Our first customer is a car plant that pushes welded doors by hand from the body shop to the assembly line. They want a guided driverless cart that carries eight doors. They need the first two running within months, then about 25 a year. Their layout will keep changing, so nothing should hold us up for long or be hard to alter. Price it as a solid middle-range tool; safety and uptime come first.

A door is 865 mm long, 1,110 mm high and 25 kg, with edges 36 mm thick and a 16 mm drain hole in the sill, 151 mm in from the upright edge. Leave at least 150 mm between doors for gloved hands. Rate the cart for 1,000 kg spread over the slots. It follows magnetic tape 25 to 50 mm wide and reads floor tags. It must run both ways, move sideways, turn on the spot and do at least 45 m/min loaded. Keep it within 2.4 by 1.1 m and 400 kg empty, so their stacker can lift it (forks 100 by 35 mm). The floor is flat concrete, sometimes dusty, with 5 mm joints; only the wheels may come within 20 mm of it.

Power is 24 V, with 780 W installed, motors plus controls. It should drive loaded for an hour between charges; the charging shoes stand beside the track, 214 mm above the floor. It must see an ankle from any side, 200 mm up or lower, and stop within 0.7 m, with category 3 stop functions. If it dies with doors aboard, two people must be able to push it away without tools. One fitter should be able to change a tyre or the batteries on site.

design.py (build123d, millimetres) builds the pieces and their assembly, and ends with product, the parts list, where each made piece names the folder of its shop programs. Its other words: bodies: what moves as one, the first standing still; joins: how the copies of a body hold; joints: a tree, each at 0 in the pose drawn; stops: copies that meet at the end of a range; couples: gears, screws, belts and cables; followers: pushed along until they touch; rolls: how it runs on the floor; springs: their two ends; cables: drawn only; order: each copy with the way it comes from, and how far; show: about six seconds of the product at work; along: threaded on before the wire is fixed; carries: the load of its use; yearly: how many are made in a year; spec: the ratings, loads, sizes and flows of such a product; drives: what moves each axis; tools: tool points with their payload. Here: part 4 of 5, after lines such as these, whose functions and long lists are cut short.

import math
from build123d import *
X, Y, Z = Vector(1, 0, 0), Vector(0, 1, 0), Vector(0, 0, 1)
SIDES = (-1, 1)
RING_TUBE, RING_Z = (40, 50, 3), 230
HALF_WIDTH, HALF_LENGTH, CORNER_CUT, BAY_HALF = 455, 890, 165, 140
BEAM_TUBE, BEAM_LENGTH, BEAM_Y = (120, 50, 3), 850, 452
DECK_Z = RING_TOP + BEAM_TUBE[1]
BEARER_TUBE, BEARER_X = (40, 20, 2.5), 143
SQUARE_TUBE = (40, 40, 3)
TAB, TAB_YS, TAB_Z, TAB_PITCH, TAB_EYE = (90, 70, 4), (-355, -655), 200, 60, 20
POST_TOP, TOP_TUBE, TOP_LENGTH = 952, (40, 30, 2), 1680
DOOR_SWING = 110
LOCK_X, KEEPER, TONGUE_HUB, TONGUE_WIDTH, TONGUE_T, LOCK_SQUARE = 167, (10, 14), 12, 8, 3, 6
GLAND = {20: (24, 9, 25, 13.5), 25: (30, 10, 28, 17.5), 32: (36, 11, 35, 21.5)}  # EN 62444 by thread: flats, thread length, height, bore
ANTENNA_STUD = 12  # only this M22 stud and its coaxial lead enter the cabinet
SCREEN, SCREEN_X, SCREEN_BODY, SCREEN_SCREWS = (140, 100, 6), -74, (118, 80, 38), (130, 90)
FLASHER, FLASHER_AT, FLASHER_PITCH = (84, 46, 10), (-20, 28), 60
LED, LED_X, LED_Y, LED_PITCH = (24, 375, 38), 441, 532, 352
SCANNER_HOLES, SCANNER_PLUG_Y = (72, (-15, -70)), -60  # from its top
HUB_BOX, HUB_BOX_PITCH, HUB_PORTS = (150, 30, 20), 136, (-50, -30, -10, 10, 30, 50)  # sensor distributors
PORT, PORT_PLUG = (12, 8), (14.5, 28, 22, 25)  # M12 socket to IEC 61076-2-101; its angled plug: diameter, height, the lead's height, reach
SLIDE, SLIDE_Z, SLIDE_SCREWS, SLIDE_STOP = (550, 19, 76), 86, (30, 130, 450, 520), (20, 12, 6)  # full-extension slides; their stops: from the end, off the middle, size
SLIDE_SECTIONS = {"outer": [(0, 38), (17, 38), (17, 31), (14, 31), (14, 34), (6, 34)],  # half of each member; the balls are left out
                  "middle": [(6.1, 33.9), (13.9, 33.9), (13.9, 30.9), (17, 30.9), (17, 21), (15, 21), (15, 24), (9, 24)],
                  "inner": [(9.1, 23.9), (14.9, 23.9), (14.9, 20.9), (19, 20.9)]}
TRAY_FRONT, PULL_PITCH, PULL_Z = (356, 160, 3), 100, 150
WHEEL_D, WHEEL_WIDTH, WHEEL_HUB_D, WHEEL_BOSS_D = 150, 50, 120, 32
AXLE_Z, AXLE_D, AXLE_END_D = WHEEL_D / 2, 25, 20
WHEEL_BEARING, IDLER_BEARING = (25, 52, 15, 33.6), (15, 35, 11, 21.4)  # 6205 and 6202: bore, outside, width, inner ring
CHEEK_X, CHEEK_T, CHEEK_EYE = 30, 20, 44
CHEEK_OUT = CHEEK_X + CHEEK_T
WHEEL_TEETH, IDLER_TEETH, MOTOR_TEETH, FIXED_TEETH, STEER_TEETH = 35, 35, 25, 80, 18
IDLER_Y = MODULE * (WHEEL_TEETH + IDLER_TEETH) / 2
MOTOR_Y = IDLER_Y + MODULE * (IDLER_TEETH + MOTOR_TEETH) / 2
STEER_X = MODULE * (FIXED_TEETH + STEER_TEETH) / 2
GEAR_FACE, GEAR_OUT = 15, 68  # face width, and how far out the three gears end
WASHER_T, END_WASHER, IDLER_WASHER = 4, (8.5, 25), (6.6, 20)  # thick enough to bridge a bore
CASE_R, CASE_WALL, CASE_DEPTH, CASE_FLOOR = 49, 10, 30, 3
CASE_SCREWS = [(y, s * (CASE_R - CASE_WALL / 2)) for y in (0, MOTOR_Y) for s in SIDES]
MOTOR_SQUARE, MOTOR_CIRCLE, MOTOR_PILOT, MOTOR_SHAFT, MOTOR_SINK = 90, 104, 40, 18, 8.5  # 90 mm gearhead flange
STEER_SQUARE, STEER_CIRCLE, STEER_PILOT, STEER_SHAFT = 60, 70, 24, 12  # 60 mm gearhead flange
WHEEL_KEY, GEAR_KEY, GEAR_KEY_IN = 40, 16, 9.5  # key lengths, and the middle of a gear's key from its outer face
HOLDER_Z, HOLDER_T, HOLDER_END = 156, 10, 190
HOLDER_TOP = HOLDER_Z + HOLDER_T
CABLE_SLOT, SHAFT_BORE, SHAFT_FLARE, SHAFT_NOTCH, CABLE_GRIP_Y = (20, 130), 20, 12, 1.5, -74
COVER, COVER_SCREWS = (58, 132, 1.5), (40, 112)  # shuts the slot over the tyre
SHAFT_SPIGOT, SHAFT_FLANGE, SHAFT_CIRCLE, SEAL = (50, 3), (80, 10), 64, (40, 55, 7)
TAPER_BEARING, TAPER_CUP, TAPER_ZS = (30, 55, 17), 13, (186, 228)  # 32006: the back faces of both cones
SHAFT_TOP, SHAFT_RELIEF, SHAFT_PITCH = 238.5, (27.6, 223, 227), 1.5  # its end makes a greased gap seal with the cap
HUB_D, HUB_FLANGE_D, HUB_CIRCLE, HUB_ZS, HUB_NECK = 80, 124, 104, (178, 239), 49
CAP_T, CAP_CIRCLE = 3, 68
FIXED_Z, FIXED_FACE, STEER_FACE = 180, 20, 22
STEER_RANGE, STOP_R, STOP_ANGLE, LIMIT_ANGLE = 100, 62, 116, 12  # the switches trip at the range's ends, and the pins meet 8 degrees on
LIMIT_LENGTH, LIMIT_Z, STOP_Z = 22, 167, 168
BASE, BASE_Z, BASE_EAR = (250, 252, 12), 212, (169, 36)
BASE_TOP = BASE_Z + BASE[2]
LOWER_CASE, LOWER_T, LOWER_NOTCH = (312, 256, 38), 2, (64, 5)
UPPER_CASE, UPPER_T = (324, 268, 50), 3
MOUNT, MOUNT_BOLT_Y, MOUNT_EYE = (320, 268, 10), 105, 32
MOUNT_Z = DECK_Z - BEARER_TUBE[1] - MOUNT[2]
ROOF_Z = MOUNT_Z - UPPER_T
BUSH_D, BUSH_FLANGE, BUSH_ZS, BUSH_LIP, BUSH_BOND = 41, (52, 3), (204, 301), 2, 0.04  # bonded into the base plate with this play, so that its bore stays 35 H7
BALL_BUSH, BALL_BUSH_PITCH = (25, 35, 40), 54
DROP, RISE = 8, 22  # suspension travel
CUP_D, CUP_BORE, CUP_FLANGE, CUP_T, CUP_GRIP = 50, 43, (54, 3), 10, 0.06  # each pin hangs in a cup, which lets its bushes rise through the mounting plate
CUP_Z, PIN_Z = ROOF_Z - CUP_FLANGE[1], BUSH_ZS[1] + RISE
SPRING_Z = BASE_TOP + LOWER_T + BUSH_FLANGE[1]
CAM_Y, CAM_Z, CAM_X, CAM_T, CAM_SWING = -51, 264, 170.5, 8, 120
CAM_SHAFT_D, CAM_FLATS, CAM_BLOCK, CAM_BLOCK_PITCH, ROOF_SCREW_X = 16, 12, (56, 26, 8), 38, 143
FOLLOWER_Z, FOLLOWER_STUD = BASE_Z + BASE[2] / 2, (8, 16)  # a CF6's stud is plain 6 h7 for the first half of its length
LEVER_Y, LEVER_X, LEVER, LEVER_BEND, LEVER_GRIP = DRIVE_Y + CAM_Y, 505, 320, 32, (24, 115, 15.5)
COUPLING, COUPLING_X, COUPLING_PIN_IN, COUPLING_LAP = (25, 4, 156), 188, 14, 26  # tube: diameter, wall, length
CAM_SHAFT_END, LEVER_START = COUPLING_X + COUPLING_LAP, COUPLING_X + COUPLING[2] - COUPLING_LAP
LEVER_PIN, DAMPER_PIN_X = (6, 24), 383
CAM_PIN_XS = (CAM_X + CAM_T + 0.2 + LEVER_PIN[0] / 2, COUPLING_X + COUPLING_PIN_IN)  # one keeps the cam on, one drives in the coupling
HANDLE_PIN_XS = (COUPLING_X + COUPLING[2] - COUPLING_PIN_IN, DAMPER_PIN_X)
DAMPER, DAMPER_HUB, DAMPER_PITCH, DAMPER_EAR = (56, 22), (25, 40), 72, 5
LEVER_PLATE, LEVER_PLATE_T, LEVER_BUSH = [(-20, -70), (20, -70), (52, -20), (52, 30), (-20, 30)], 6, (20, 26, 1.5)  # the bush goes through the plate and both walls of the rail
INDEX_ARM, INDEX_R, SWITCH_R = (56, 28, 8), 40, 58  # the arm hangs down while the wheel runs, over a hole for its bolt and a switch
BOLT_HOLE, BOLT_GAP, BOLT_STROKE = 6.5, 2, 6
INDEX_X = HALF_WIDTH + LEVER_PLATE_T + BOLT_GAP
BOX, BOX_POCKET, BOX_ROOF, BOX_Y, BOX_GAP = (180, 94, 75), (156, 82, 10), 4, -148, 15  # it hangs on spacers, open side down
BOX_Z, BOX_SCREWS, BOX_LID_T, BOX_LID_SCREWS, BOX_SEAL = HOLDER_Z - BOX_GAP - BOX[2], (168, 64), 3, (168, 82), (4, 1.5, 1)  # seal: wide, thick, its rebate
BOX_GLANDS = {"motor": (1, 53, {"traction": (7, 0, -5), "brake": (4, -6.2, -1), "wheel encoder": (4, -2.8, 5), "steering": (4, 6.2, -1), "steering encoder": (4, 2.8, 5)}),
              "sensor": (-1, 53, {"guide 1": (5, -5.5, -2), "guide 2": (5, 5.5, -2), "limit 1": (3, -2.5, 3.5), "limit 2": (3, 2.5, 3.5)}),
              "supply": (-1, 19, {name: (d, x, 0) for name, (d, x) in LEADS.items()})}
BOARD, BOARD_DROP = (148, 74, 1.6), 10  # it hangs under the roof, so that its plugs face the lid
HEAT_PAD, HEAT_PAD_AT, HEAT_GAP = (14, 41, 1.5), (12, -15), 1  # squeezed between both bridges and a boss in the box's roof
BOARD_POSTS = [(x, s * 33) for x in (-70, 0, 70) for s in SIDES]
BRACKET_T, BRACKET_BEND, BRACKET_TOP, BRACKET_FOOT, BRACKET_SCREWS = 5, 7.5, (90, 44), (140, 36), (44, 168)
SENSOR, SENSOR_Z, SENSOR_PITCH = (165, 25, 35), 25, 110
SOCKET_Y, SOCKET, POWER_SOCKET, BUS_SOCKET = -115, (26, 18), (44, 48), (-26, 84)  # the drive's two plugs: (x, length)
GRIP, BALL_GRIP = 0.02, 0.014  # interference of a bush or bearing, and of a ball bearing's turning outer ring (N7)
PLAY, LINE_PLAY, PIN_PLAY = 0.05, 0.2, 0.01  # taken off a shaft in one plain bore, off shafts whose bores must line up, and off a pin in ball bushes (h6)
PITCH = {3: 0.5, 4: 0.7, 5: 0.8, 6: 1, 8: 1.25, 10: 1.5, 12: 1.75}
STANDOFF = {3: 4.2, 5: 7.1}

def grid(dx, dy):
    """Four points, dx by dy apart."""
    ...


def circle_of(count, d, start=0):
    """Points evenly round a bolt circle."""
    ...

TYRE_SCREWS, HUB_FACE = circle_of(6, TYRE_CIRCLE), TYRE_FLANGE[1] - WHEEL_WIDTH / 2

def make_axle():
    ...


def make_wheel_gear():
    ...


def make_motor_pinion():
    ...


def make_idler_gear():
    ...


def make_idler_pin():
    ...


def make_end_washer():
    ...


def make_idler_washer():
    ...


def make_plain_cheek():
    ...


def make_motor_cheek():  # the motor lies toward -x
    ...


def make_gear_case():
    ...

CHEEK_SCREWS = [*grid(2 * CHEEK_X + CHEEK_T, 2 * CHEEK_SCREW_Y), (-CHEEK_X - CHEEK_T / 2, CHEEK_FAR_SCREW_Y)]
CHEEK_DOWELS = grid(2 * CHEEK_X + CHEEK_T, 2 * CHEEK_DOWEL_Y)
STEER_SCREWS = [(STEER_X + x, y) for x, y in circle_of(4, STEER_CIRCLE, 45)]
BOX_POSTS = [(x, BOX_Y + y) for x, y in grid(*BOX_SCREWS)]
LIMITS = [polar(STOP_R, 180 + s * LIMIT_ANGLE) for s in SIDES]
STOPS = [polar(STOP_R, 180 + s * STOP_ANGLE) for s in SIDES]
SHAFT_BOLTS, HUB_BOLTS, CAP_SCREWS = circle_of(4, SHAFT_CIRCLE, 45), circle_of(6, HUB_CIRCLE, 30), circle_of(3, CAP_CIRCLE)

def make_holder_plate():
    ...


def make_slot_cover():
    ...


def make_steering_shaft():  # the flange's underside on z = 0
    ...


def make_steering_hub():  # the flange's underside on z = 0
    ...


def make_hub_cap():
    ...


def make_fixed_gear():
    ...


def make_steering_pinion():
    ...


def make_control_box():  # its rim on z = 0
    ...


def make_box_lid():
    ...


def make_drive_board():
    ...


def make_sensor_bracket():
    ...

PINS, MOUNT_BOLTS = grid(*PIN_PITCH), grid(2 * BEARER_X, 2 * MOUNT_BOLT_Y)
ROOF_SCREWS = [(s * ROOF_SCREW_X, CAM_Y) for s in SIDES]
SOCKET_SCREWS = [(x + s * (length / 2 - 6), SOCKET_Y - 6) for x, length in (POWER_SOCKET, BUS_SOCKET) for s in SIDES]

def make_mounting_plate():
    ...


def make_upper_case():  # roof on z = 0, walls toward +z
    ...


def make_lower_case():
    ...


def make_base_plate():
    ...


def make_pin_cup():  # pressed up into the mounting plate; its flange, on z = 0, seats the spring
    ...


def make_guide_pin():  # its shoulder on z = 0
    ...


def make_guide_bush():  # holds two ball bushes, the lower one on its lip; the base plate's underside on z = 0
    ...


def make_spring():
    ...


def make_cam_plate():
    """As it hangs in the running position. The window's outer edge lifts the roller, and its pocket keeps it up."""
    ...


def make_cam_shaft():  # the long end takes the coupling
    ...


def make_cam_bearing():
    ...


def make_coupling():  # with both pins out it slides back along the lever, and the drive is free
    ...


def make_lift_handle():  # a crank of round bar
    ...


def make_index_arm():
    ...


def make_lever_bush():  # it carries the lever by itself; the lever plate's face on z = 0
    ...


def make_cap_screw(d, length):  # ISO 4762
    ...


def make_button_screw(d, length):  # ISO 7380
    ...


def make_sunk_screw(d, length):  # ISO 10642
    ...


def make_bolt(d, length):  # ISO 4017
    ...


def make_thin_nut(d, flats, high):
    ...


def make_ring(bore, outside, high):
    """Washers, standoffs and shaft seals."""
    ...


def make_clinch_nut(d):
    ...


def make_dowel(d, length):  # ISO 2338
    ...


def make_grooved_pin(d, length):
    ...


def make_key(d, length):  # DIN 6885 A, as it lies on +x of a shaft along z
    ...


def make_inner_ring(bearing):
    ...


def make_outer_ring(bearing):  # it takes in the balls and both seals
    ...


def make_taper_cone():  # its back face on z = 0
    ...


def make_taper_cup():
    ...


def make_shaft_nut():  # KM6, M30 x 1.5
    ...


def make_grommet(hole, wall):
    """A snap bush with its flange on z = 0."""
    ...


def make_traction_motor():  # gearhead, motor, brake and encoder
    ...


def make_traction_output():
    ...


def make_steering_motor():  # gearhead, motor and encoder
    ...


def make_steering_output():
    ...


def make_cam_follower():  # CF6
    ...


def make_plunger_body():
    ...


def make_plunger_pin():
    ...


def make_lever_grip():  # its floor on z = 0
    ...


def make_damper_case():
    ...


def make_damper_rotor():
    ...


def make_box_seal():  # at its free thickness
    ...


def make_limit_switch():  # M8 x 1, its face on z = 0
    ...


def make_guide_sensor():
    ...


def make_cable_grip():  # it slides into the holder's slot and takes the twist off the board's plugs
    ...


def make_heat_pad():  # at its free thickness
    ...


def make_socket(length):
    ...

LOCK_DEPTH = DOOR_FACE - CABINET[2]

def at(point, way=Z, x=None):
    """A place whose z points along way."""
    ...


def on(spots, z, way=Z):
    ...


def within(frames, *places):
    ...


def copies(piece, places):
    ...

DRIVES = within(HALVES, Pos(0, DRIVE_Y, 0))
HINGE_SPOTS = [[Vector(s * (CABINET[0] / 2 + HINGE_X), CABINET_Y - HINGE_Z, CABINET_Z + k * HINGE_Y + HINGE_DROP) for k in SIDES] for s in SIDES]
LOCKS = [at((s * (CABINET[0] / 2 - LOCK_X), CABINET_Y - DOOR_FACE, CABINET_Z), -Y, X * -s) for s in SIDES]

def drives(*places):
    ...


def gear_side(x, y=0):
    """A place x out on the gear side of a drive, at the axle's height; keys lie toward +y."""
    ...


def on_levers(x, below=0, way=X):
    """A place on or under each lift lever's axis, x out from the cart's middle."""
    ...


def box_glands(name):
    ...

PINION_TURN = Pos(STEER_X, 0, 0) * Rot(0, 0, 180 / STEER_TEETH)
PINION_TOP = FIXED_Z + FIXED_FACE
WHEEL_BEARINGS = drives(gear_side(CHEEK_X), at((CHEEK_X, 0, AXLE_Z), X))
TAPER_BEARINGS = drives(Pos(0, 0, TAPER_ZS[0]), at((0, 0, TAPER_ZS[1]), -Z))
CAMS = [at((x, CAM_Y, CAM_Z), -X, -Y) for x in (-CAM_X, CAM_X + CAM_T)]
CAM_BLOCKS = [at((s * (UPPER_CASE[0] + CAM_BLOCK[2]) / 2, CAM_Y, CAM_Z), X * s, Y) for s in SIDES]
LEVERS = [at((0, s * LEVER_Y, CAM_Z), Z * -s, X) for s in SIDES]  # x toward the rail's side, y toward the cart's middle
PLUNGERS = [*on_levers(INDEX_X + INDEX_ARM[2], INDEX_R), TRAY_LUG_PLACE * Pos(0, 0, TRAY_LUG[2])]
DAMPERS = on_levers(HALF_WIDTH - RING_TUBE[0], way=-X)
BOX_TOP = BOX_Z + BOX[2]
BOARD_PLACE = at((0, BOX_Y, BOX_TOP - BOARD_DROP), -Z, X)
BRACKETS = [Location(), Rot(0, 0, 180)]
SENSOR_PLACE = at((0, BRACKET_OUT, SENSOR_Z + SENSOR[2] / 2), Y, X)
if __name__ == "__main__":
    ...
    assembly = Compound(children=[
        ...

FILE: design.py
        *copies(make_button_screw(5, 12), drives(*within([gear_side(0)], *on(TYRE_SCREWS, -WHEEL_WIDTH / 2, -Z)))),  # Tyre screw
        *copies(make_axle(), drives(gear_side(0))),  # Axle
        *copies(make_key(AXLE_D, WHEEL_KEY), drives(gear_side(0))),  # Wheel key
        *copies(make_inner_ring(WHEEL_BEARING), WHEEL_BEARINGS),  # Wheel bearing inner
        *copies(make_outer_ring(WHEEL_BEARING), WHEEL_BEARINGS),  # Wheel bearing outer
        *copies(make_plain_cheek(), drives(at((CHEEK_X, 0, AXLE_Z), X, Y))),  # Plain cheek
        *copies(make_motor_cheek(), drives(at((-CHEEK_X, 0, AXLE_Z), -X, -Y))),  # Motor cheek
        *copies(make_traction_motor(), drives(gear_side(CHEEK_X, MOTOR_Y))),  # Traction motor
        *copies(make_traction_output(), drives(gear_side(CHEEK_X, MOTOR_Y))),  # Traction output
        *copies(make_cap_screw(8, 25), drives(*[at((MOTOR_SINK - CHEEK_OUT, MOTOR_Y + y, AXLE_Z + z), -X) for y, z in circle_of(4, MOTOR_CIRCLE, 45)])),  # Motor screw
        *copies(make_wheel_gear(), drives(gear_side(GEAR_OUT))),  # Wheel gear
        *copies(make_idler_gear(), drives(gear_side(GEAR_OUT, IDLER_Y))),  # Idler gear
        *copies(make_motor_pinion(), drives(gear_side(GEAR_OUT, MOTOR_Y))),  # Motor pinion
        *copies(make_key(AXLE_END_D, GEAR_KEY), drives(gear_side(GEAR_OUT - GEAR_KEY_IN))),  # Gear key
        *copies(make_key(MOTOR_SHAFT, GEAR_KEY), drives(gear_side(GEAR_OUT - GEAR_KEY_IN, MOTOR_Y))),  # Motor key
        *copies(make_end_washer(), drives(gear_side(GEAR_OUT), gear_side(GEAR_OUT, MOTOR_Y))),  # End washer
        *copies(make_button_screw(8, 16), drives(gear_side(GEAR_OUT + WASHER_T), gear_side(GEAR_OUT + WASHER_T, MOTOR_Y))),  # End screw
        *copies(make_idler_pin(), drives(gear_side(CHEEK_OUT, IDLER_Y))),  # Idler pin
        *copies(make_inner_ring(IDLER_BEARING), drives(gear_side(GEAR_OUT - IDLER_BEARING[2], IDLER_Y))),  # Idler bearing inner
        *copies(make_outer_ring(IDLER_BEARING), drives(gear_side(GEAR_OUT - IDLER_BEARING[2], IDLER_Y))),  # Idler bearing outer
        *copies(make_idler_washer(), drives(gear_side(GEAR_OUT, IDLER_Y))),  # Idler washer
        *copies(make_button_screw(6, 40), drives(gear_side(GEAR_OUT + WASHER_T, IDLER_Y))),  # Idler screw
        *copies(make_gear_case(), drives(gear_side(CHEEK_OUT))),  # Gear case
        *copies(make_cap_screw(5, 40), drives(*[at((-CHEEK_OUT - CASE_DEPTH, y, AXLE_Z + z), -X) for y, z in CASE_SCREWS])),  # Case screw
        *copies(make_holder_plate(), drives(Pos(0, 0, HOLDER_Z))),  # Holder plate
        *copies(make_dowel(6, 20), drives(*on(CHEEK_DOWELS, HOLDER_TOP, -Z))),  # Cheek dowel
        *copies(make_bolt(8, 25), drives(*on(CHEEK_SCREWS, HOLDER_TOP))),  # Cheek screw
        *copies(make_slot_cover(), drives(Pos(0, 0, HOLDER_Z - COVER[2]))),  # Slot cover
        *copies(make_button_screw(4, 8), drives(*on(grid(*COVER_SCREWS), HOLDER_Z - COVER[2], -Z))),  # Cover screw
        *copies(make_steering_shaft(), drives(Pos(0, 0, HOLDER_TOP))),  # Steering shaft
        *copies(make_sunk_screw(8, 20), drives(*on(SHAFT_BOLTS, HOLDER_Z, -Z))),  # Shaft screw
        *copies(make_grooved_pin(8, 22), drives(Pos(-STOP_R, 0, HOLDER_Z))),  # Steering stop
        *copies(make_limit_switch(), drives(*on(LIMITS, LIMIT_Z))),  # Limit switch
        *copies(make_thin_nut(8, 13, 4), drives(*on(LIMITS, HOLDER_Z, -Z))),  # Limit nut
        *copies(make_cable_grip(), drives(Pos(0, CABLE_GRIP_Y, HOLDER_Z))),  # Cable grip
        *copies(make_steering_motor(), drives(Pos(STEER_X, 0, HOLDER_Z))),  # Steering motor
        *copies(make_steering_output(), drives(PINION_TURN * Pos(0, 0, HOLDER_Z))),  # Steering output
        *copies(make_button_screw(5, 20), drives(*on(STEER_SCREWS, HOLDER_TOP))),  # Steering screw
        *copies(make_steering_pinion(), drives(PINION_TURN * Pos(0, 0, PINION_TOP))),  # Steering pinion
        *copies(make_key(STEER_SHAFT, GEAR_KEY), drives(PINION_TURN * Pos(0, 0, PINION_TOP - GEAR_KEY_IN))),  # Pinion key
        *copies(make_ring(5.3, 15, 2), drives(Pos(STEER_X, 0, PINION_TOP))),  # Pinion washer
        *copies(make_button_screw(5, 12), drives(Pos(STEER_X, 0, PINION_TOP + 2))),  # Pinion screw
        *copies(make_taper_cone(), TAPER_BEARINGS),  # Taper cone
        *copies(make_taper_cup(), TAPER_BEARINGS),  # Taper cup
        *copies(make_shaft_nut(), drives(Pos(0, 0, TAPER_ZS[1]))),  # Shaft nut
        *copies(make_ring(*SEAL), drives(Pos(0, 0, HUB_ZS[0]))),  # Shaft seal
        *copies(make_steering_hub(), drives(Pos(0, 0, PINION_TOP))),  # Steering hub
        *copies(make_hub_cap(), drives(Pos(0, 0, HUB_ZS[1]))),  # Hub cap
        *copies(make_button_screw(4, 10), drives(*on(CAP_SCREWS, HUB_ZS[1] + CAP_T))),  # Cap screw
        *copies(make_fixed_gear(), drives(Pos(0, 0, FIXED_Z))),  # Fixed gear
        *copies(make_grooved_pin(8, 30), drives(*on(STOPS, STOP_Z))),  # Gear stop
        *copies(make_button_screw(8, 40), drives(*on(HUB_BOLTS, BASE_TOP + LOWER_T))),  # Hub screw
        *copies(make_base_plate(), drives(Pos(0, 0, BASE_Z))),  # Base plate
        *copies(make_lower_case(), drives(Pos(0, 0, BASE_TOP))),  # Lower case
        *copies(make_guide_bush(), drives(*on(PINS, BASE_Z))),  # Guide bush
        *copies(make_ring(BALL_BUSH[0] + 3 * PIN_PLAY, BALL_BUSH[1] + GRIP, BALL_BUSH[2]), drives(*[place for k in (0, 1) for place in on(PINS, BUSH_ZS[0] + BUSH_LIP + k * BALL_BUSH_PITCH)])),  # Ball bush
        *copies(make_cam_follower(), drives(*[at((s * BASE_EAR[0], CAM_Y, FOLLOWER_Z), X * s) for s in SIDES])),  # Cam follower
        *copies(make_spring(), drives(*on(PINS, SPRING_Z))),  # Spring
        *copies(make_pin_cup(), drives(*on(PINS, CUP_Z))),  # Pin cup
        *copies(make_guide_pin(), drives(*on(PINS, PIN_Z))),  # Guide pin
        *copies(make_ring(8.4, 30, 2), drives(*on(PINS, BUSH_ZS[0] - DROP, -Z))),  # Stop washer
        *copies(make_button_screw(8, 16), drives(*on(PINS, BUSH_ZS[0] - DROP - 2, -Z))),  # Stop screw
        *copies(make_ring(10.5, 25, 4), drives(*on(PINS, PIN_Z + CUP_T))),  # Pin washer
        *copies(make_button_screw(10, 25), drives(*on(PINS, PIN_Z + CUP_T + 4))),  # Pin screw
        *copies(make_upper_case(), drives(at((0, 0, MOUNT_Z), -Z, -X))),  # Upper case
        *copies(make_mounting_plate(), drives(Pos(0, 0, MOUNT_Z))),  # Mounting plate
        *copies(make_button_screw(6, 12), drives(*on(ROOF_SCREWS, ROOF_Z, -Z))),  # Roof screw
        *copies(make_cam_bearing(), drives(*CAM_BLOCKS)),  # Cam bearing
        *copies(make_sunk_screw(5, 14), drives(*within(CAM_BLOCKS, *on([(s * CAM_BLOCK_PITCH / 2, 0) for s in SIDES], CAM_BLOCK[2] / 2)))),  # Bearing screw
        *copies(make_clinch_nut(5), drives(*within(CAM_BLOCKS, *on([(s * CAM_BLOCK_PITCH / 2, 0) for s in SIDES], -CAM_BLOCK[2] / 2 - UPPER_T, -Z)))),  # Bearing nut
        *copies(make_cam_shaft(), LEVERS),  # Cam shaft
        *copies(make_cam_plate(), drives(*CAMS)),  # Cam plate
        *copies(make_ring(6.4, 17, 3), on_levers(-CAM_X - CAM_T, way=-X)),  # Cam washer
        *copies(make_button_screw(6, 16), on_levers(-CAM_X - CAM_T - 3, way=-X)),  # Cam screw
        *copies(make_coupling(), within(LEVERS, Pos(COUPLING_X, 0, 0))),  # Coupling
        *copies(make_lift_handle(), within(LEVERS, Pos(LEVER_START, 0, 0))),  # Lift handle
        *copies(make_lever_grip(), within(LEVERS, at((LEVER_X, LEVER, 0), Y))),  # Lever grip
        *copies(make_grooved_pin(*LEVER_PIN), on([(x, s * LEVER_Y) for s in SIDES for x in CAM_PIN_XS + HANDLE_PIN_XS], CAM_Z - LEVER_PIN[1] / 2)),  # Lever pin
        *copies(make_index_arm(), on_levers(INDEX_X)),  # Index arm
        *copies(make_lever_bush(), on_levers(HALF_WIDTH + LEVER_PLATE_T)),  # Lever bush
        DAMPERS[0] * make_damper_case(),  # Damper case-1
        DAMPERS[0] * make_damper_rotor(),  # Damper rotor-1
        DAMPERS[1] * make_damper_case(),  # Clockwise damper case-1
        DAMPERS[1] * make_damper_rotor(),  # Clockwise damper rotor-1
        *copies(make_button_screw(5, 10), within(DAMPERS, *on([(s * DAMPER_PITCH / 2, 0) for s in SIDES], DAMPER_EAR))),  # Damper screw
        *copies(make_limit_switch(), on_levers(INDEX_X - 1, SWITCH_R)),  # Lever switch
        *copies(make_thin_nut(8, 13, 4), on_levers(HALF_WIDTH, SWITCH_R, -X)),  # Switch nut
        *copies(make_plunger_body(), PLUNGERS),  # Plunger body
        *copies(make_plunger_pin(), PLUNGERS),  # Plunger pin
        *copies(make_grommet(MOUNT_EYE, MOUNT[2]), drives(Pos(0, 0, MOUNT_Z + MOUNT[2]))),  # Plate bush
        *copies(make_socket(POWER_SOCKET[1]), drives(Pos(POWER_SOCKET[0], SOCKET_Y, MOUNT_Z + MOUNT[2]))),  # Power socket
        *copies(make_socket(BUS_SOCKET[1]), drives(Pos(BUS_SOCKET[0], SOCKET_Y, MOUNT_Z + MOUNT[2]))),  # Bus socket
        *copies(make_button_screw(4, 25), drives(*on(SOCKET_SCREWS, MOUNT_Z + MOUNT[2] + SOCKET[1]))),  # Socket screw
        *copies(make_control_box(), drives(Pos(0, BOX_Y, BOX_Z))),  # Control box
        *box_glands("motor"),  # Motor gland
        *box_glands("sensor"),  # Sensor gland
        *box_glands("supply"),  # Supply gland
        *copies(make_ring(3, STANDOFF[3], BOARD_DROP), drives(*within([BOARD_PLACE], *on(BOARD_POSTS, -BOARD_DROP)))),  # Board standoff
        *copies(make_heat_pad(), drives(BOARD_PLACE * Pos(*HEAT_PAD_AT, -HEAT_GAP))),  # Heat pad
        *copies(make_drive_board(), drives(BOARD_PLACE)),  # Drive board
        *copies(make_button_screw(3, 6), drives(*within([BOARD_PLACE], *on(BOARD_POSTS, BOARD[2])))),  # Board screw
        *copies(make_box_seal(), drives(Pos(0, BOX_Y, BOX_Z + BOX_SEAL[2] - BOX_SEAL[1]))),  # Box seal
        *copies(make_box_lid(), drives(Pos(0, BOX_Y, BOX_Z - BOX_LID_T))),  # Box lid
        *copies(make_button_screw(4, 10), drives(*on([(x, BOX_Y + y) for x, y in grid(*BOX_LID_SCREWS)], BOX_Z - BOX_LID_T, -Z))),  # Box lid screw
        *copies(make_ring(5.3, 10, BOX_GAP), drives(*on(BOX_POSTS, BOX_TOP))),  # Box spacer
        *copies(make_button_screw(5, 35), drives(*on(BOX_POSTS, HOLDER_TOP))),  # Box screw
        *copies(make_sensor_bracket(), drives(*BRACKETS)),  # Sensor bracket
        *copies(make_guide_sensor(), drives(*within(BRACKETS, SENSOR_PLACE))),  # Guide sensor
        *copies(make_button_screw(4, 12), drives(*within(within(BRACKETS, SENSOR_PLACE), *on([(s * SENSOR_PITCH / 2, 0) for s in SIDES], -BRACKET_T, -Z)))),  # Sensor screw
        *copies(make_button_screw(6, 12), drives(*within(BRACKETS, *on([(s * BRACKET_SCREWS[0] / 2, BRACKET_SCREWS[1]) for s in SIDES], HOLDER_TOP + BRACKET_T)))),  # Bracket screw
        *copies(make_ring(10.5, 20, 2), drives(*on(MOUNT_BOLTS, DECK_Z))),  # Drive washer
        *copies(make_bolt(10, 35), drives(*on(MOUNT_BOLTS, DECK_Z + 2))),  # Drive bolt
    ])


# ======================================================================== Product

CREAM, YELLOW, BLACK, ZINC, STEEL, GREY = "#ebe6cc paint", "#ead60c paint", "black plastic", "zinc steel", "steel", "#b9bcbe plastic"
S235, DC01, ALLOY, GEAR_STEEL, FREE = "mild steel S235", "steel DC01", "alloy steel 42CrMo4", "case-hardening steel 16MnCr5", "free-cutting steel 11SMnPb30"
ALUMINIUM, BRONZE = "aluminium 6061-T6", "phosphor bronze"


def made(material, finish, *names, **more):
    return {name: {"folder": name.lower().replace(" ", "_"), "material": material, "finish": finish, **more} for name in names}


def standard(size, *names):
    return {name: {"bought": size} for name in names}


def unit(what, finish, grams, material="ABS", threads=(), **more):
    return {"bought": what, "finish": finish, "material": material, "grams": grams, "threads": list(threads), **more}


def thread(d, start, end, male=False, pitch=None):
    return {"male": male, "d": d, "pitch": pitch or PITCH[d], "from": list(start), "to": list(end)}


def threads(d, spots, z0, z1):
    return [thread(d, (x, y, z0), (x, y, z1)) for x, y in spots]


def pair(pitch):
    return [(s * pitch / 2, 0) for s in SIDES]


def panel_device(what, finish, grams=45):
    return unit(what, finish, grams, "PA6", [thread(22, (0, 0, 0), (0, 0, -16), True, 1.5)])


def output_thread(d, length):
    return [thread(d, (0, 0, length - 0.5), (0, 0, length - 1.5 - 2 * d))]


CASTER = "low twin-wheel swivel caster 2 x 100 x 30, crowned polyurethane 75 Shore D, ball bearings, 450 kg, 118 high, offset 70, plate 140 x 110"
TRACTION = "DC motor 24 V 300 W 3000 rpm with 20:1 planetary gearhead, 24 V spring-applied brake 1 N m, safety encoder 1024 ppr with inverted tracks, IP54"
STEERING = "DC motor 24 V 40 W 3000 rpm with 50:1 gearhead, safety encoder 1024 ppr with inverted tracks, IP54"
SCANNER_NAME, LED_NAME, SCREEN_NAME = "safety laser scanner 270 deg, 16 zones, 24 V 8 W", "LED band 24 V 4 W, 375 long", "touchscreen 5.7 inch, 24 V 6 W"
TAPER_NAME, PLUNGER_NAME, LOCK_NAME = "tapered roller bearing 32006, 30 x 55 x 17", "indexing plunger M12 x 1.5 with rest position, pin 6, with its spring", "quarter-turn cabinet lock M22 with friction ring"
SLIDE_NAME, COLLECTOR_NAME = "telescopic ball slide 550, full extension, 76 x 19, 200 kg a pair", "charging collector, 2 poles 40 A and a pilot pole"
# Both dampers sit on the same rail, hub inward, and the levers turn opposite ways: seen from the hub, A lets its wheel down anticlockwise and B clockwise
DAMPER_HANDS = [("Damper case", "Damper rotor", "anticlockwise", "blackened steel"), ("Clockwise damper case", "Clockwise damper rotor", "clockwise", STEEL)]

PIECES = {
    **made(S235, CREAM, "Bay member", "Right rail", "Scanner rail", "Corner rail", "End member", "Caster beam", "Strap", "Caster riser", "Riser cap", "Drive bearer", "Bearer leg", "Cabinet arm",
           "Station arm", "Upright", "Back rail", "Shelf", "Side tab", "Loom guide", "Battery cradle", "Socket stand", "Reader plate", "Fixture bar", "Cross bar", "Post", "Rail", "Top bar",
           "Fixture foot", "Separator tab", "Mounting plate", "Beam sleeve", "Bearer sleeve", "Left rail", "Right lever rail", "Left lever rail", "Lever plate", "Collector arm"),
    **made(S235, YELLOW, "Fork pocket", "Panel plate", "Panel rim"),
    **made("structural steel S355", YELLOW, "Scanner guard"),
    **made(S235, "black paint", "Caster post", "Caster pad", "Battery tray", "Tray front", "Tray back", "Tray lug", "Battery frame", "Battery clamp"),
    **made(DC01, CREAM, "Power cabinet", "Control cabinet", "Cabinet front", "Seal lip", "Cabinet door", "Rear station", "Station lid"),
    **made(DC01, ZINC, "Upper case", "Lower case", "Slot cover"),
    **made(S235, ZINC, "Holder plate", "Base plate", "End washer", "Idler washer", "Coupling", "Index arm"),
    **made("galvanised steel DX51D", ZINC, "Gear plate"),
    **made("HDPE", BLACK, "Locator", "Separator"),
    **made("ABS", BLACK, "Legend plate"),
    **made("acetal (POM)", "white plastic", "Reader spacer", "Hub cap"),
    **made("cast iron", "cast iron", "Wheel hub"),
    **made(ALLOY, STEEL, "Axle", "Steering shaft", "Idler pin"),
    **made("steel C45", STEEL, "Guide pin"),
    **made(GEAR_STEEL, STEEL, "Wheel gear", "Idler gear", "Motor pinion", "Steering pinion"),
    **made("steel C45", "blackened steel", "Fixed gear", "Steering hub", "Cam shaft"),
    **made("steel C45", ZINC, "Cam plate"),
    **made("structural steel S355", ZINC, "Lift handle"),
    **made(FREE, "blackened steel", "Guide bush", "Locating pin"),
    **made(FREE, ZINC, "Pin cup"),
    **made(ALUMINIUM, "aluminium", "Plain cheek", "Motor cheek", "Gear case", "Control box"),
    **made("aluminium 5052-H32", "aluminium", "Sensor bracket", "Box lid"),
    **made(BRONZE, "bronze", "Cam bearing", "Lever bush"),
    **made("spring steel", "blackened steel", "Spring"),
    **made("FR4", "green plastic", "Drive board"),
    **standard("ISO4017 M10x20", "Caster bolt"), **standard("ISO4017 M10x35", "Drive bolt"), **standard("ISO4017 M10x75", "Foot bolt"),
    **standard("ISO4017 M8x25", "Cheek screw"), **standard("ISO4762 M8x16", "Station bolt"),
    **standard("ISO7089 M10", "Foot washer", "Drive washer", "Caster washer"),
    **standard("ISO7040 M10", "Foot nut"), **standard("ISO7040 M8", "Station nut"), **standard("ISO7040 M6", "Clamp nut"),
    **standard("ISO7380 M3x6", "Screen screw", "Board screw"), **standard("ISO7380 M4x6", "Rail screw"),
    **standard("ISO7380 M4x8", "Fuse screw", "Connector screw", "Panel screw", "Lid screw", "Flasher screw", "Tongue screw", "Cover screw"),
    **standard("ISO7380 M4x10", "Cap screw", "Sounder screw", "Box lid screw"), **standard("ISO7380 M4x12", "Sensor screw"), **standard("ISO7380 M4x25", "Socket screw"),
    **standard("ISO7380 M5x10", "Plate screw", "Damper screw"), **standard("ISO7380 M5x12", "Tab screw", "LED screw", "Pinion screw", "Tyre screw"), **standard("ISO4762 M5x70", "Reader screw"),
    **standard("ISO7380 M5x8", "Slide screw"), **standard("ISO7380 M5x20", "Steering screw"), **standard("ISO7380 M5x35", "Box screw"), **standard("DIN6799 3.2", "Hinge clip"),
    **standard("ISO7380 M6x12", "Pull screw", "Bracket screw", "Roof screw"), **standard("ISO7380 M6x25", "Separator screw"), **standard("ISO7380 M6x16", "Locator screw", "Cam screw"), **standard("ISO7380 M6x40", "Idler screw"),
    **standard("ISO7380 M8x10", "Cabinet screw"), **standard("ISO7380 M8x16", "End screw", "Stop screw"), **standard("ISO7380 M10x25", "Pin screw"), **standard("ISO7380 M8x40", "Hub screw"),
    **standard("ISO4762 M3x25", "Distributor screw"), **standard("ISO4762 M5x40", "Case screw"),
    **standard("ISO4762 M6x12", "Scanner screw"), **standard("ISO4762 M6x16", "Scanner bolt"),
    **standard("ISO4762 M8x25", "Motor screw"),
    **standard("ISO10642 M5x14", "Bearing screw"), **standard("ISO10642 M8x20", "Shaft screw"),
    **standard("ISO2338 6x20", "Cheek dowel"), **standard("ROD M6x225", "Clamp rod"),
    **standard("CLINCH M4", "Rail nut", "Panel clinch nut", "Lid nut"), **standard("CLINCH M5", "Bearing nut"),
    **standard("STANDOFF M5x12", "Plate standoff"), **standard("STANDOFF M3x10", "Board standoff"),
    **standard("BEARING 6205", "Wheel bearing inner", "Wheel bearing outer"), **standard("BEARING 6202", "Idler bearing inner", "Idler bearing outer"),
    "Stop washer": unit("mudguard washer 8.4 x 30 x 2", ZINC, 10, STEEL), "Box spacer": unit("spacer sleeve 5.3 x 10 x 15", ZINC, 7, STEEL), "Pinion washer": unit("washer DIN 7349 M5", ZINC, 2.5, STEEL),
    "Pin washer": unit("washer DIN 7349 M10", ZINC, 13, STEEL), "Cam washer": unit("hardened washer DIN 6340 M6", "blackened steel", 5, STEEL),
    "Wheel key": unit("parallel key DIN 6885 A 8 x 7 x 40", STEEL, 17, STEEL),
    **{name: unit("parallel key DIN 6885 A 6 x 6 x 16", STEEL, 4, STEEL) for name in ("Gear key", "Motor key")},
    "Pinion key": unit("parallel key DIN 6885 A 4 x 4 x 16", STEEL, 2, STEEL),
    "Weld nut": unit("weld nut DIN 929 M6", "black paint", 3, S235, threads(6, [(0, 0)], 0, 5)),
    "Shaft nut": unit("self-locking bearing nut KM6, M30 x 1.5", STEEL, 43, STEEL, [thread(30, (0, 0, 0), (0, 0, 7), pitch=SHAFT_PITCH)]),
    "Taper cone": unit(TAPER_NAME, STEEL, 110, STEEL), "Taper cup": unit(TAPER_NAME, STEEL, 60, STEEL),
    "Shaft seal": unit("radial shaft seal 40 x 55 x 7 NBR", "black rubber", 12, "rubber NBR"),
    "Cam follower": unit("needle roller cam follower CF6, 16 x 11, stud M6", STEEL, 19, STEEL, [thread(6, (0, 0, -FOLLOWER_STUD[0]), (0, 0, -FOLLOWER_STUD[1]), True)]),
    "Ball bush": unit("linear ball bush KH2540, 25 x 35 x 40, sealed at both ends, greased", STEEL, 66, STEEL),
    "Plunger body": unit(PLUNGER_NAME, "blackened steel", 14, STEEL, [thread(12, (0, 0, 0), (0, 0, -9), True, 1.5)]), "Plunger pin": unit(PLUNGER_NAME, BLACK, 14, STEEL),
    **{name: unit(f"one-way rotary vane damper, damps {hand} seen from its hub, 25 N m, 130 deg, hollow hub 16", *rest) for case, rotor, hand, hub in DAMPER_HANDS
       for name, *rest in ((case, "dark grey paint", 190, "zinc"), (rotor, hub, 150, STEEL))},
    "Lever grip": unit("push-on grip 115 long for a 16 mm bar", "black rubber", 35, "rubber"),
    "Lever pin": unit("grooved pin ISO 8740 6 x 24", STEEL, 5, STEEL),
    "Tyre": unit("bolt-on polyurethane tyre 150 x 50 on a flanged steel band, bore 120 H7, six holes on 108", "#a8501c plastic", 850, STEEL),
    "Caster plate": unit(CASTER, ZINC, 950, STEEL), "Caster fork": unit(CASTER, ZINC, 1150, STEEL),
    "Caster wheel": unit(CASTER, "aluminium", 350, "aluminium"), "Caster tread": unit(CASTER, "#6a3420 plastic", 90, "polyurethane"),
    "Traction motor": unit(TRACTION, "dark grey paint", 5500, "aluminium", threads(8, circle_of(4, MOTOR_CIRCLE, 45), 0, -19)),
    "Traction output": unit(TRACTION, STEEL, 200, STEEL, output_thread(8, GEAR_OUT - CHEEK_X)),
    "Steering motor": unit(STEERING, "dark grey paint", 1300, "aluminium", threads(5, circle_of(4, STEER_CIRCLE, 45), 0, -13)),
    "Steering output": unit(STEERING, STEEL, 90, STEEL, output_thread(5, PINION_TOP - HOLDER_Z)),
    **{name: unit("inductive proximity sensor M8 x 1, 24 V PNP, range 2 mm", "chrome", 8, "brass", [thread(8, (0, 0, 0), (0, 0, -LIMIT_LENGTH), True, 1)]) for name in ("Limit switch", "Lever switch")},
    **{name: unit("sensor lock nut M8 x 1", "chrome", 3, "brass", [thread(8, (0, 0, 0), (0, 0, 4), pitch=1)]) for name in ("Limit nut", "Switch nut")},
    "Steering stop": unit("grooved pin ISO 8740 8 x 22", STEEL, 9, STEEL), "Gear stop": unit("grooved pin ISO 8740 8 x 30", STEEL, 12, STEEL),
    "Guide sensor": unit("magnetic tape guide sensor 160 mm with left and right fork select inputs, 24 V 1 W", "#2b3d66 plastic", 200, threads=threads(4, pair(SENSOR_PITCH), 0, 10)),
    "Power socket": unit("keyed power connector pair, 2 poles, 45 A", BLACK, 45), "Bus socket": unit("keyed signal connector pair, 16 poles, 4 A", BLACK, 70),
    "Plate bush": unit("snap bush for a 32 mm hole", BLACK, 5, "PA6"),
    **{f"{name.title()} gland": unit(f"cable gland M25 x 1.5 with a slit insert for {len(leads)} leads, IP65", GREY, 22, "PA6", [thread(25, (0, 0, 0), (0, 0, -GLAND[25][1]), True, 1.5)])
       for name, (_, _, leads) in BOX_GLANDS.items()},
    "Box seal": unit("sponge gasket EPDM 4 x 1.5, self-adhesive", "black rubber", 2, "foam"),
    **{name: unit(f"ribbed tube plug {wide} x {high}", "#ebe6cc plastic", round(wide * high / 200), "LDPE")
       for name, (wide, high, _) in {"Beam plug": BEAM_TUBE, "Bearer plug": BEARER_TUBE, "Arm plug": RING_TUBE, "Square plug": SQUARE_TUBE, "Top plug": TOP_TUBE}.items()},
    "Car door": unit("welded car door, the load", "#d8283c clear", 25000, STEEL, prop=True),
    "Battery": unit("AGM battery 12 V 75 Ah, group 24", "#5c1018 plastic", 23000),
    "Main fuse": unit("fuse holder with a 70 A 32 V bolt-down fuse", BLACK, 50), "Battery plug": unit("blind-mate battery plug, 2 poles, 75 A", "#8a1820 plastic", 90, "PC"),
    "Battery socket": unit("blind-mate battery socket with floating contacts, 2 poles, 75 A", "#8a1820 plastic", 90, "PC"),
    "Slide outer": unit(SLIDE_NAME, ZINC, 1000, STEEL, [thread(5, (x, 0, 0), (x, SLIDE_SECTIONS["outer"][-1][0], 0)) for x in SLIDE_SCREWS]), "Slide middle": unit(SLIDE_NAME, ZINC, 900, STEEL),
    "Slide inner": unit(SLIDE_NAME, ZINC, 700, STEEL, [thread(5, (x, SLIDE[1], 0), (x, SLIDE[1] - 8, 0)) for x in SLIDE_SCREWS]),
    "Pull handle": unit("bow handle 100 mm, M6", "chrome", 120, STEEL, threads(6, pair(PULL_PITCH), 0, 13)),
    "Scanner": unit(SCANNER_NAME, "#f2c010 paint", 1050, "aluminium", threads(6, [(s * SCANNER_HOLES[0] / 2, y) for s in SIDES for y in SCANNER_HOLES[1]], 0, 12)),
    "Scanner display": unit(SCANNER_NAME, BLACK, 10, "PC"), "Scanner hood": unit(SCANNER_NAME, BLACK, 140, "PC"),
    "LED band": unit(LED_NAME, "aluminium", 260, "aluminium", threads(5, [(0, s * LED_PITCH / 2) for s in SIDES], 0, 13)), "LED diffuser": unit(LED_NAME, "#eef2f6 plastic", 60, "PC"),
    "Distributor": unit("fieldbus distributor, six keyed M12 sockets, 24 V 4 A", BLACK, 180,
                        threads=[thread(PORT[0], (x, -HUB_BOX[1] / 2, HUB_BOX[2] / 2), (x, -HUB_BOX[1] / 2 - PORT[1], HUB_BOX[2] / 2), True, 1) for x in HUB_PORTS]),
    **{name: unit(what, BLACK, grams, "PA6", [thread(PORT[0], (0, 0, 0.5), (0, 0, PORT[1] + 0.5), pitch=1)])
       for name, what, grams in (("Sensor plug", "angled M12 plug, keyed, with coupling nut, 4 A", 15), ("Port cap", "M12 dust cap", 1))},
    "Tag reader": unit("RFID tag reader 24 V 2 W", "#2b3d66 plastic", 300),
    "Optical link": unit("optical data link 24 V 2 W", BLACK, 80, threads=threads(5, pair(TAB_PITCH), 0, 12.5)),
    "Charge collector": unit(COLLECTOR_NAME, BLACK, 90, "PA6", threads(5, pair(TAB_PITCH), 0, 12)),
    "Charge strip": unit(COLLECTOR_NAME, "copper", 18, "copper"), "Pilot strip": unit(COLLECTOR_NAME, "copper", 7, "copper"),
    "Sounder": unit("melody sounder 24 V 3 W", BLACK, 90), "Flasher": unit("LED flasher 24 V 3 W", "#8f8a70 plastic", 50, "PC", threads(4, pair(FLASHER_PITCH), 0, 8)),
    "Door seal": unit("sponge door seal EPDM 8 x 6, self-adhesive", "black rubber", 15, "foam"),
    "Panel gasket": unit("sponge gasket EPDM 5 x 1.5, self-adhesive", "black rubber", 3, "foam"), "Panel spacer": unit("washer DIN 9021 M4", ZINC, 1, STEEL),
    "Terminal boot": unit("battery terminal boot", "black rubber", 4, "rubber"), "Cable grip": unit("split cable grommet with strain relief, for 9 and 8 mm", "black rubber", 5, "rubber"),

    "Guide grommet": unit("rubber edge grommet for 3 mm plate, 207 round", "black rubber", 2, "rubber"),
    "Heat pad": unit("insulating thermal gap pad 3 W/mK, 1.5 thick", "#6e7274 plastic", 2.5, "silicone"),
    "Hinge pin": unit("weld-on hinge, half with the grooved pin", "blackened steel", 14, S235), "Hinge eye": unit("weld-on hinge, eye half", "blackened steel", 9, S235),
    "Lock body": unit(LOCK_NAME, BLACK, 35, "zinc", [thread(22, (0, 0, 0), (0, 0, -LOCK_DEPTH), True, 1.5)]), "Lock insert": unit(LOCK_NAME, BLACK, 18, "zinc", threads(4, [(0, 0)], 0.2 - LOCK_DEPTH - TONGUE_T, 10.2 - LOCK_DEPTH - TONGUE_T)),
    "Lock tongue": unit("ramped tongue for a quarter-turn lock, 6 mm square", ZINC, 7, STEEL),
    **{name: unit("panel nut M22 x 1.5", ZINC, 6, "brass", [thread(22, (0, 0, 0), (0, 0, 4), pitch=1.5)]) for name in ("Lock nut", "Button nut")},
    "Gland": unit("cable gland M20 x 1.5, clamps 6 to 13", GREY, 12, "PA6", [thread(20, (0, 0, 0), (0, 0, -9), True, 1.5)]),
    "Gland nut": unit("gland nut M20 x 1.5", GREY, 3, "PA6", [thread(20, (0, 0, 0), (0, 0, 4), pitch=1.5)]),
    "Power gland": unit("cable gland M32 x 1.5, clamps 13 to 21", GREY, 32, "PA6", [thread(32, (0, 0, 0), (0, 0, -GLAND[32][1]), True, 1.5)]),
    "Power gland nut": unit("gland nut M32 x 1.5", GREY, 7, "PA6", [thread(32, (0, 0, 0), (0, 0, 5), pitch=1.5)]),
    "DIN rail": unit("top-hat rail EN 60715 35 x 7.5, 350 long", ZINC, 120, STEEL),
    "Power terminals": unit("rail terminal strip, 12 ways, 16 mm2, 76 A", GREY, 380, "PA6"), "Signal terminals": unit("rail terminal strip, two tiers, 104 ways, 2.5 mm2, 20 A", GREY, 700, "PA6"),
    "Isolator": unit("lockable rail isolator switch, 80 A DC", "#c0281e plastic", 260), "Breaker": unit("rail circuit breaker 25 A DC", "white plastic", 120),
    "Control breaker": unit("rail circuit breaker 10 A DC", "white plastic", 120), "Release breaker": unit("rail circuit breaker 2 A DC", "white plastic", 120),
    "Battery guard": unit("rail battery guard 24 V 10 A with remote switch input and voltage output, opens at 22 V", "dark grey plastic", 130),
    "Contactor": unit("rail contactor 80 A DC, coil 24 V with suppressor, mirror and auxiliary contacts", "dark grey plastic", 520),
    "Converter": unit("rail DC converter 18 to 36 V in, 24 V 5 A regulated", "aluminium", 500, "aluminium"),
    "Radio": unit("rail radio modem 2.4 GHz, 24 V 3 W", "#2b3d66 plastic", 220), "PLC": unit("rail PLC, 32 I/O, RS-485 and Ethernet, 24 V 12 W", "dark grey plastic", 650),
    "Safety controller": unit("rail safety controller, category 3, with off-delay outputs, 24 V 5 W", "#ead60c plastic", 300),
    "Motion monitor": unit("rail safe motion module for two encoders: monitored ramp, speed, direction and position, category 3, 24 V 2.5 W", "#ead60c plastic", 120),
    "Touchscreen": unit(SCREEN_NAME, GREY, 480, threads=threads(3, grid(*SCREEN_SCREWS), 0, SCREEN[2] - 1)), "Screen glass": unit(SCREEN_NAME, "#35566b plastic", 30, "glass"),
    "White button": panel_device("lit push button 22 mm, 24 V", "white plastic"), "Green button": panel_device("lit start button 22 mm, 24 V", "#4fe03a plastic"),
    "Red button": panel_device("stop button 22 mm, 24 V", "#8a1820 plastic"), "Black button": panel_device("push button 22 mm, 24 V", BLACK),
    "Key switch": panel_device("key switch 22 mm, off and on, 24 V", BLACK, 60),
    "Emergency stop": panel_device("emergency stop button 22 mm, latching, two break contacts, 24 V", "#c0281e plastic", 70),
    "Antenna": unit("puck antenna 2.4 GHz, M22", BLACK, 60, "PA6", [thread(22, (0, 0, 0), (0, 0, -ANTENNA_STUD), True, 1.5)]),
}
PIECES["Steering shaft"]["threads"] = [thread(30, (0, 0, SHAFT_TOP - HOLDER_TOP), (0, 0, SHAFT_RELIEF[2] - HOLDER_TOP), True, SHAFT_PITCH)]


def some(name, *numbers):
    return [f"{name}-{n}" for n in numbers]


def every(name, count):
    return some(name, *range(1, count + 1))


def own(name, k, count=1):
    """The copies that belong to end k: 0 at the cabinets, 1 at the far end."""
    return some(name, *range(k * count + 1, (k + 1) * count + 1))


def owned(k, counts):
    return [copy for name, count in counts.items() for copy in own(name, k, count)]


def spot(frame, *point):
    """A point of a frame, in the cart's axes."""
    return [round(v, 2) for v in (frame * Pos(*point)).position]


def way(frame, direction):
    return [round(v, 4) for v in Vector(spot(frame, *(Vector(direction) * 1000))).sub(Vector(spot(frame, 0, 0, 0))).normalized()]


def fixed(kind, firsts, seconds):
    """Joins each of firsts to its partner, or to the one copy given."""
    return [[a, b, kind] for a, b in zip(firsts, seconds * len(firsts) if len(seconds) == 1 else seconds)]


# ---- What moves: copies of each drive, by body
DRIVE_BODIES = {
    "lever": {"Cam shaft": 1, "Cam plate": 2, "Cam washer": 1, "Cam screw": 1, "Coupling": 1, "Lever pin": 4, "Lift handle": 1, "Lever grip": 1, "Index arm": 1, "Plunger body": 1},
    "bolt": {"Plunger pin": 1},
    "lift": {"Base plate": 1, "Lower case": 1, "Guide bush": 4, "Ball bush": 8, "Cam follower": 2, "Steering hub": 1, "Hub screw": 6, "Fixed gear": 1, "Gear stop": 2, "Taper cup": 2, "Shaft seal": 1,
             "Hub cap": 1, "Cap screw": 3},
    "holder": {"Holder plate": 1, "Steering shaft": 1, "Shaft screw": 4, "Taper cone": 2, "Shaft nut": 1, "Steering stop": 1, "Limit switch": 2, "Limit nut": 2, "Cable grip": 1,
               "Slot cover": 1, "Cover screw": 4, "Steering motor": 1, "Steering screw": 4, "Heat pad": 1,
               "Plain cheek": 1, "Motor cheek": 1, "Cheek dowel": 4, "Cheek screw": 5, "Wheel bearing outer": 2, "Traction motor": 1, "Motor screw": 4, "Idler pin": 1, "Idler bearing inner": 1,
               "Idler washer": 1, "Idler screw": 1, "Gear case": 1, "Case screw": 4, "Control box": 1, "Motor gland": 1, "Sensor gland": 1, "Supply gland": 1, "Board standoff": 6, "Drive board": 1,
               "Board screw": 6, "Box seal": 1, "Box lid": 1, "Box lid screw": 4, "Box spacer": 4, "Box screw": 4, "Sensor bracket": 2, "Guide sensor": 2, "Sensor screw": 4, "Bracket screw": 4},
    "pinion": {"Steering output": 1, "Steering pinion": 1, "Pinion key": 1, "Pinion washer": 1, "Pinion screw": 1},
    "wheel": {"Wheel hub": 1, "Tyre": 1, "Tyre screw": 6, "Axle": 1, "Wheel key": 1, "Wheel bearing inner": 2, "Wheel gear": 1, "Gear key": 1},
    "idler": {"Idler gear": 1, "Idler bearing outer": 1},
    "motor": {"Traction output": 1, "Motor pinion": 1, "Motor key": 1},
}
SIDE_RAILS = [["Right rail-1", "Left lever rail-1"], ["Right lever rail-1", "Left rail-1"]]
BODIES, JOINTS, JOINS, STOPS_AT, COUPLES, FOLLOWERS, SPRINGS, MOTORS = {"frame": ["Bay member-1"]}, [], [], [], [], [], [], []

for k, (end, drive) in enumerate(zip("AB", DRIVES)):
    one = lambda name: own(name, k)[0]
    BODIES.update({f"{body} {end}": owned(k, counts) for body, counts in DRIVE_BODIES.items()})
    for i, body in enumerate(("wheel", "motor")):
        BODIES[f"{body} {end}"] += [own("End washer", k, 2)[i], own("End screw", k, 2)[i]]
    BODIES[f"lever {end}"] += every(DAMPER_HANDS[k][1], 1)
    up = [0, 0, 1]
    JOINTS += [
        # The bolt holds the lever at both ends of its swing; let go between them, the damper lets the wheel down in about two seconds
        {"name": f"lever {end}", "type": "hinge", "on": "frame", "moves": f"lever {end}", "at": spot(drive, 0, CAM_Y, CAM_Z), "axis": way(drive, -X), "range": [0, CAM_SWING],
         "after": {f"bolt {end}": BOLT_STROKE}, "holds_by": [one("Plunger pin"), one("Lever plate")]},
        {"name": f"bolt {end}", "type": "slide", "on": f"lever {end}", "moves": f"bolt {end}", "at": spot(PLUNGERS[k], 0, 0, 0), "axis": [1, 0, 0], "range": [0, BOLT_STROKE]},
        {"name": f"lift {end}", "type": "slide", "on": "frame", "moves": f"lift {end}", "at": spot(drive, *PINS[0], BASE_TOP), "axis": up, "range": [-DROP, RISE]},
        {"name": f"steer {end}", "type": "hinge", "on": f"lift {end}", "moves": f"holder {end}", "at": spot(drive, 0, 0, PINION_TOP), "axis": up, "range": [-STEER_RANGE, STEER_RANGE]},
        {"name": f"steering pinion {end}", "type": "hinge", "on": f"holder {end}", "moves": f"pinion {end}", "at": spot(drive, STEER_X, 0, HOLDER_Z), "axis": up},
        {"name": f"wheel {end}", "type": "hinge", "on": f"holder {end}", "moves": f"wheel {end}", "at": spot(drive, 0, 0, AXLE_Z), "axis": [1, 0, 0]},
        {"name": f"idler {end}", "type": "hinge", "on": f"holder {end}", "moves": f"idler {end}", "at": spot(drive, GEAR_FACE / 2 - GEAR_OUT, IDLER_Y, AXLE_Z), "axis": [1, 0, 0]},
        {"name": f"motor {end}", "type": "hinge", "on": f"holder {end}", "moves": f"motor {end}", "at": spot(drive, -CHEEK_X, MOTOR_Y, AXLE_Z), "axis": [1, 0, 0]},
    ]
    COUPLES += [
        {"follows": f"steering pinion {end}", "drive": f"steer {end}", "ratio": FIXED_TEETH / STEER_TEETH, "between": [one("Steering pinion"), one("Fixed gear")]},
        {"follows": f"idler {end}", "drive": f"wheel {end}", "ratio": -WHEEL_TEETH / IDLER_TEETH, "between": [one("Idler gear"), one("Wheel gear")]},
        {"follows": f"motor {end}", "drive": f"idler {end}", "ratio": -IDLER_TEETH / MOTOR_TEETH, "between": [one("Motor pinion"), one("Idler gear")]},
    ]
    STOPS_AT += [{"joint": f"lift {end}", "at": travel, "between": [own("Guide bush", k, 4)[0], own(stop, k, 4)[0]]} for travel, stop in ((-DROP, "Stop washer"), (RISE, "Pin cup"))]
    FOLLOWERS.append({"joint": f"lift {end}", "between": [own("Cam follower", k, 2)[0], own("Cam plate", k, 2)[0]], "pushed": True})
    SPRINGS += [{"copy": copy, "from": ["frame", spot(drive, x, y, CUP_Z)], "to": [f"lift {end}", spot(drive, x, y, SPRING_Z)]} for copy, (x, y) in zip(own("Spring", k, 4), PINS)]
    # Traction: 0.955 N m x 28 x 0.81. Steering: 0.127 N m x 222 x 0.71. Both peak at twice that. The drives pull with 575 N rated and 1,150 N peak.
    # At 1,350 kg rolling takes 265 N, and 465 while it gathers speed at 0.15 m/s2. A tyre grips to 47 N m, and its brake gives 28, or 35 with the gears' losses.
    # A caster's twin wheels roll round each other, each on a patch 7.1 mm in radius at the softest: 0.6 x 2,800 N x 4.2 mm over the 70 mm trail swing it with 100 N.
    # Swinging all four takes 665 N at a creep, and 865 while it gathers speed. On a dusty floor (0.3) their scrub halves too: 465 N of the tyres' 625, and the PLC creeps until they trail.
    MOTORS += [{"joint": f"wheel {end}", "by": [one("Traction motor"), one("Traction output")], "rated": 21.6, "peak": 43, "speed": 640, "brake": True},
               {"joint": f"steer {end}", "by": [one("Steering motor"), one("Steering output")], "rated": 20, "peak": 40, "speed": 80}]
    rails = SIDE_RAILS[k]
    lever_rail = rails[1 - k]
    JOINS += [
        *fixed("weld", rails, own("Bay member", k)), *fixed("weld", rails, owned(k, {"Scanner rail": 1, "Corner rail": 1})),
        *fixed("weld", owned(k, {"Scanner rail": 1, "Corner rail": 1, "Bearer leg": 2}), own("End member", k)),
        *fixed("weld", rails, own("Fork pocket", k)), *fixed("weld", rails, own("Caster beam", k)),
        *fixed("weld", every("Strap", 4), own("Fork pocket", k)), *fixed("weld", every("Strap", 4), own("Bay member", k)),
        *fixed("weld", own("Drive bearer", k, 2), own("Caster beam", k)), *fixed("weld", some("Caster riser", k + 1, k + 3), [rails[k], lever_rail]),
        *fixed("weld", own("Loom guide", k), some("Caster riser", k + 3)), *fixed("weld", own("Lever plate", k), [lever_rail]), *fixed("weld", own("Index arm", k), own("Lift handle", k)),
        *fixed("press", [one("Lever plate"), lever_rail], own("Lever bush", k)), *fixed("press", own("Lever grip", k), own("Lift handle", k)),
        *fixed("press", own("Lever pin", k, 4), [one("Cam shaft")] * 2 + [one("Lift handle")] * 2),
        *fixed("weld", own("Drive bearer", k, 2), own("Bearer leg", k, 2)), *fixed("weld", [f"Loom guide-{k + 3}", "Battery cradle-1"], own("Bay member", k)),
        *fixed("weld", own("Beam sleeve", k, 4), own("Caster beam", k)), *fixed("weld", own("Bearer sleeve", k, 4), sorted(own("Drive bearer", k, 2) * 2)),
        *fixed("press", own("Beam plug", k, 2), own("Caster beam", k)), *fixed("press", own("Bearer plug", k, 2), own("Drive bearer", k, 2)),
        *fixed("press", own("Wheel bearing inner", k, 2), own("Axle", k)), *fixed("press", own("Idler bearing outer", k), own("Idler gear", k)),
        *fixed("press", own("Cheek dowel", k, 4), [one("Motor cheek")] * 2 + [one("Plain cheek")] * 2), *fixed("press", own("Steering stop", k), own("Holder plate", k)),
        *fixed("press", owned(k, {"Taper cup": 2, "Shaft seal": 1}), own("Steering hub", k)), *fixed("press", own("Taper cone", k, 2)[:1], own("Steering shaft", k)),
        *fixed("press", own("Gear stop", k, 2), own("Fixed gear", k)), *fixed("glue", own("Guide bush", k, 4), own("Base plate", k)),
        *fixed("press", own("Ball bush", k, 8), own("Guide bush", k, 4) * 2), *fixed("press", own("Pin cup", k, 4), own("Mounting plate", k)),
        *fixed("press", own("Bearing nut", k, 4), own("Upper case", k)), *fixed("press", own("Board standoff", k, 6), own("Control box", k)),
        *fixed("press", own("Cable grip", k), own("Holder plate", k)), *fixed("glue", own("Heat pad", k), own("Control box", k)),
        *fixed("glue", own("Box seal", k), own("Control box", k)), *fixed("snap", own("Plate bush", k), own("Mounting plate", k)),
    ]

for k, (side, cabinet, s) in enumerate(zip(("left", "right"), ("Power cabinet-1", "Control cabinet-1"), SIDES)):
    BODIES[f"{side} door"], BODIES[f"{side} lock"] = owned(k, {"Cabinet door": 1, "Door seal": 1, "Hinge eye": 2, "Lock body": 1, "Lock nut": 1}), owned(k, {"Lock insert": 1, "Lock tongue": 1, "Tongue screw": 1})
    JOINTS += [
        {"name": f"{side} door", "type": "hinge", "on": "frame", "moves": f"{side} door", "at": list(HINGE_SPOTS[k][0]), "axis": [0, 0, s], "range": [0, DOOR_SWING],
         "after": {f"{side} lock": 90}, "holds_by": "hand"},
        {"name": f"{side} lock", "type": "hinge", "on": f"{side} door", "moves": f"{side} lock", "at": spot(LOCKS[k], 0, 0, 0), "axis": [0, 1, 0], "range": [0, 90],
         "holds_by": owned(k, {"Lock insert": 1, "Lock body": 1})},
    ]
    STOPS_AT += [{"joint": f"{side} door", "at": DOOR_SWING, "between": [own("Hinge eye", k, 2)[0], own("Hinge pin", k, 2)[0]]},
                 {"joint": f"{side} lock", "at": 90, "between": owned(k, {"Lock tongue": 1, "Lock body": 1})}]
    JOINS += [
        *fixed("weld", own("Cabinet front", k), [cabinet]), *fixed("weld", own("Hinge pin", k, 2), own("Cabinet front", k)), *fixed("weld", own("Hinge eye", k, 2), own("Cabinet door", k)),
        *fixed("weld", own("Seal lip", k, 2), own("Cabinet front", k)), *fixed("glue", own("Door seal", k), own("Cabinet door", k)),
        *fixed("press", own("Plate standoff", k, 4), [cabinet]), *fixed("press", own("Rail nut", k, 4), own("Gear plate", k)),
    ]
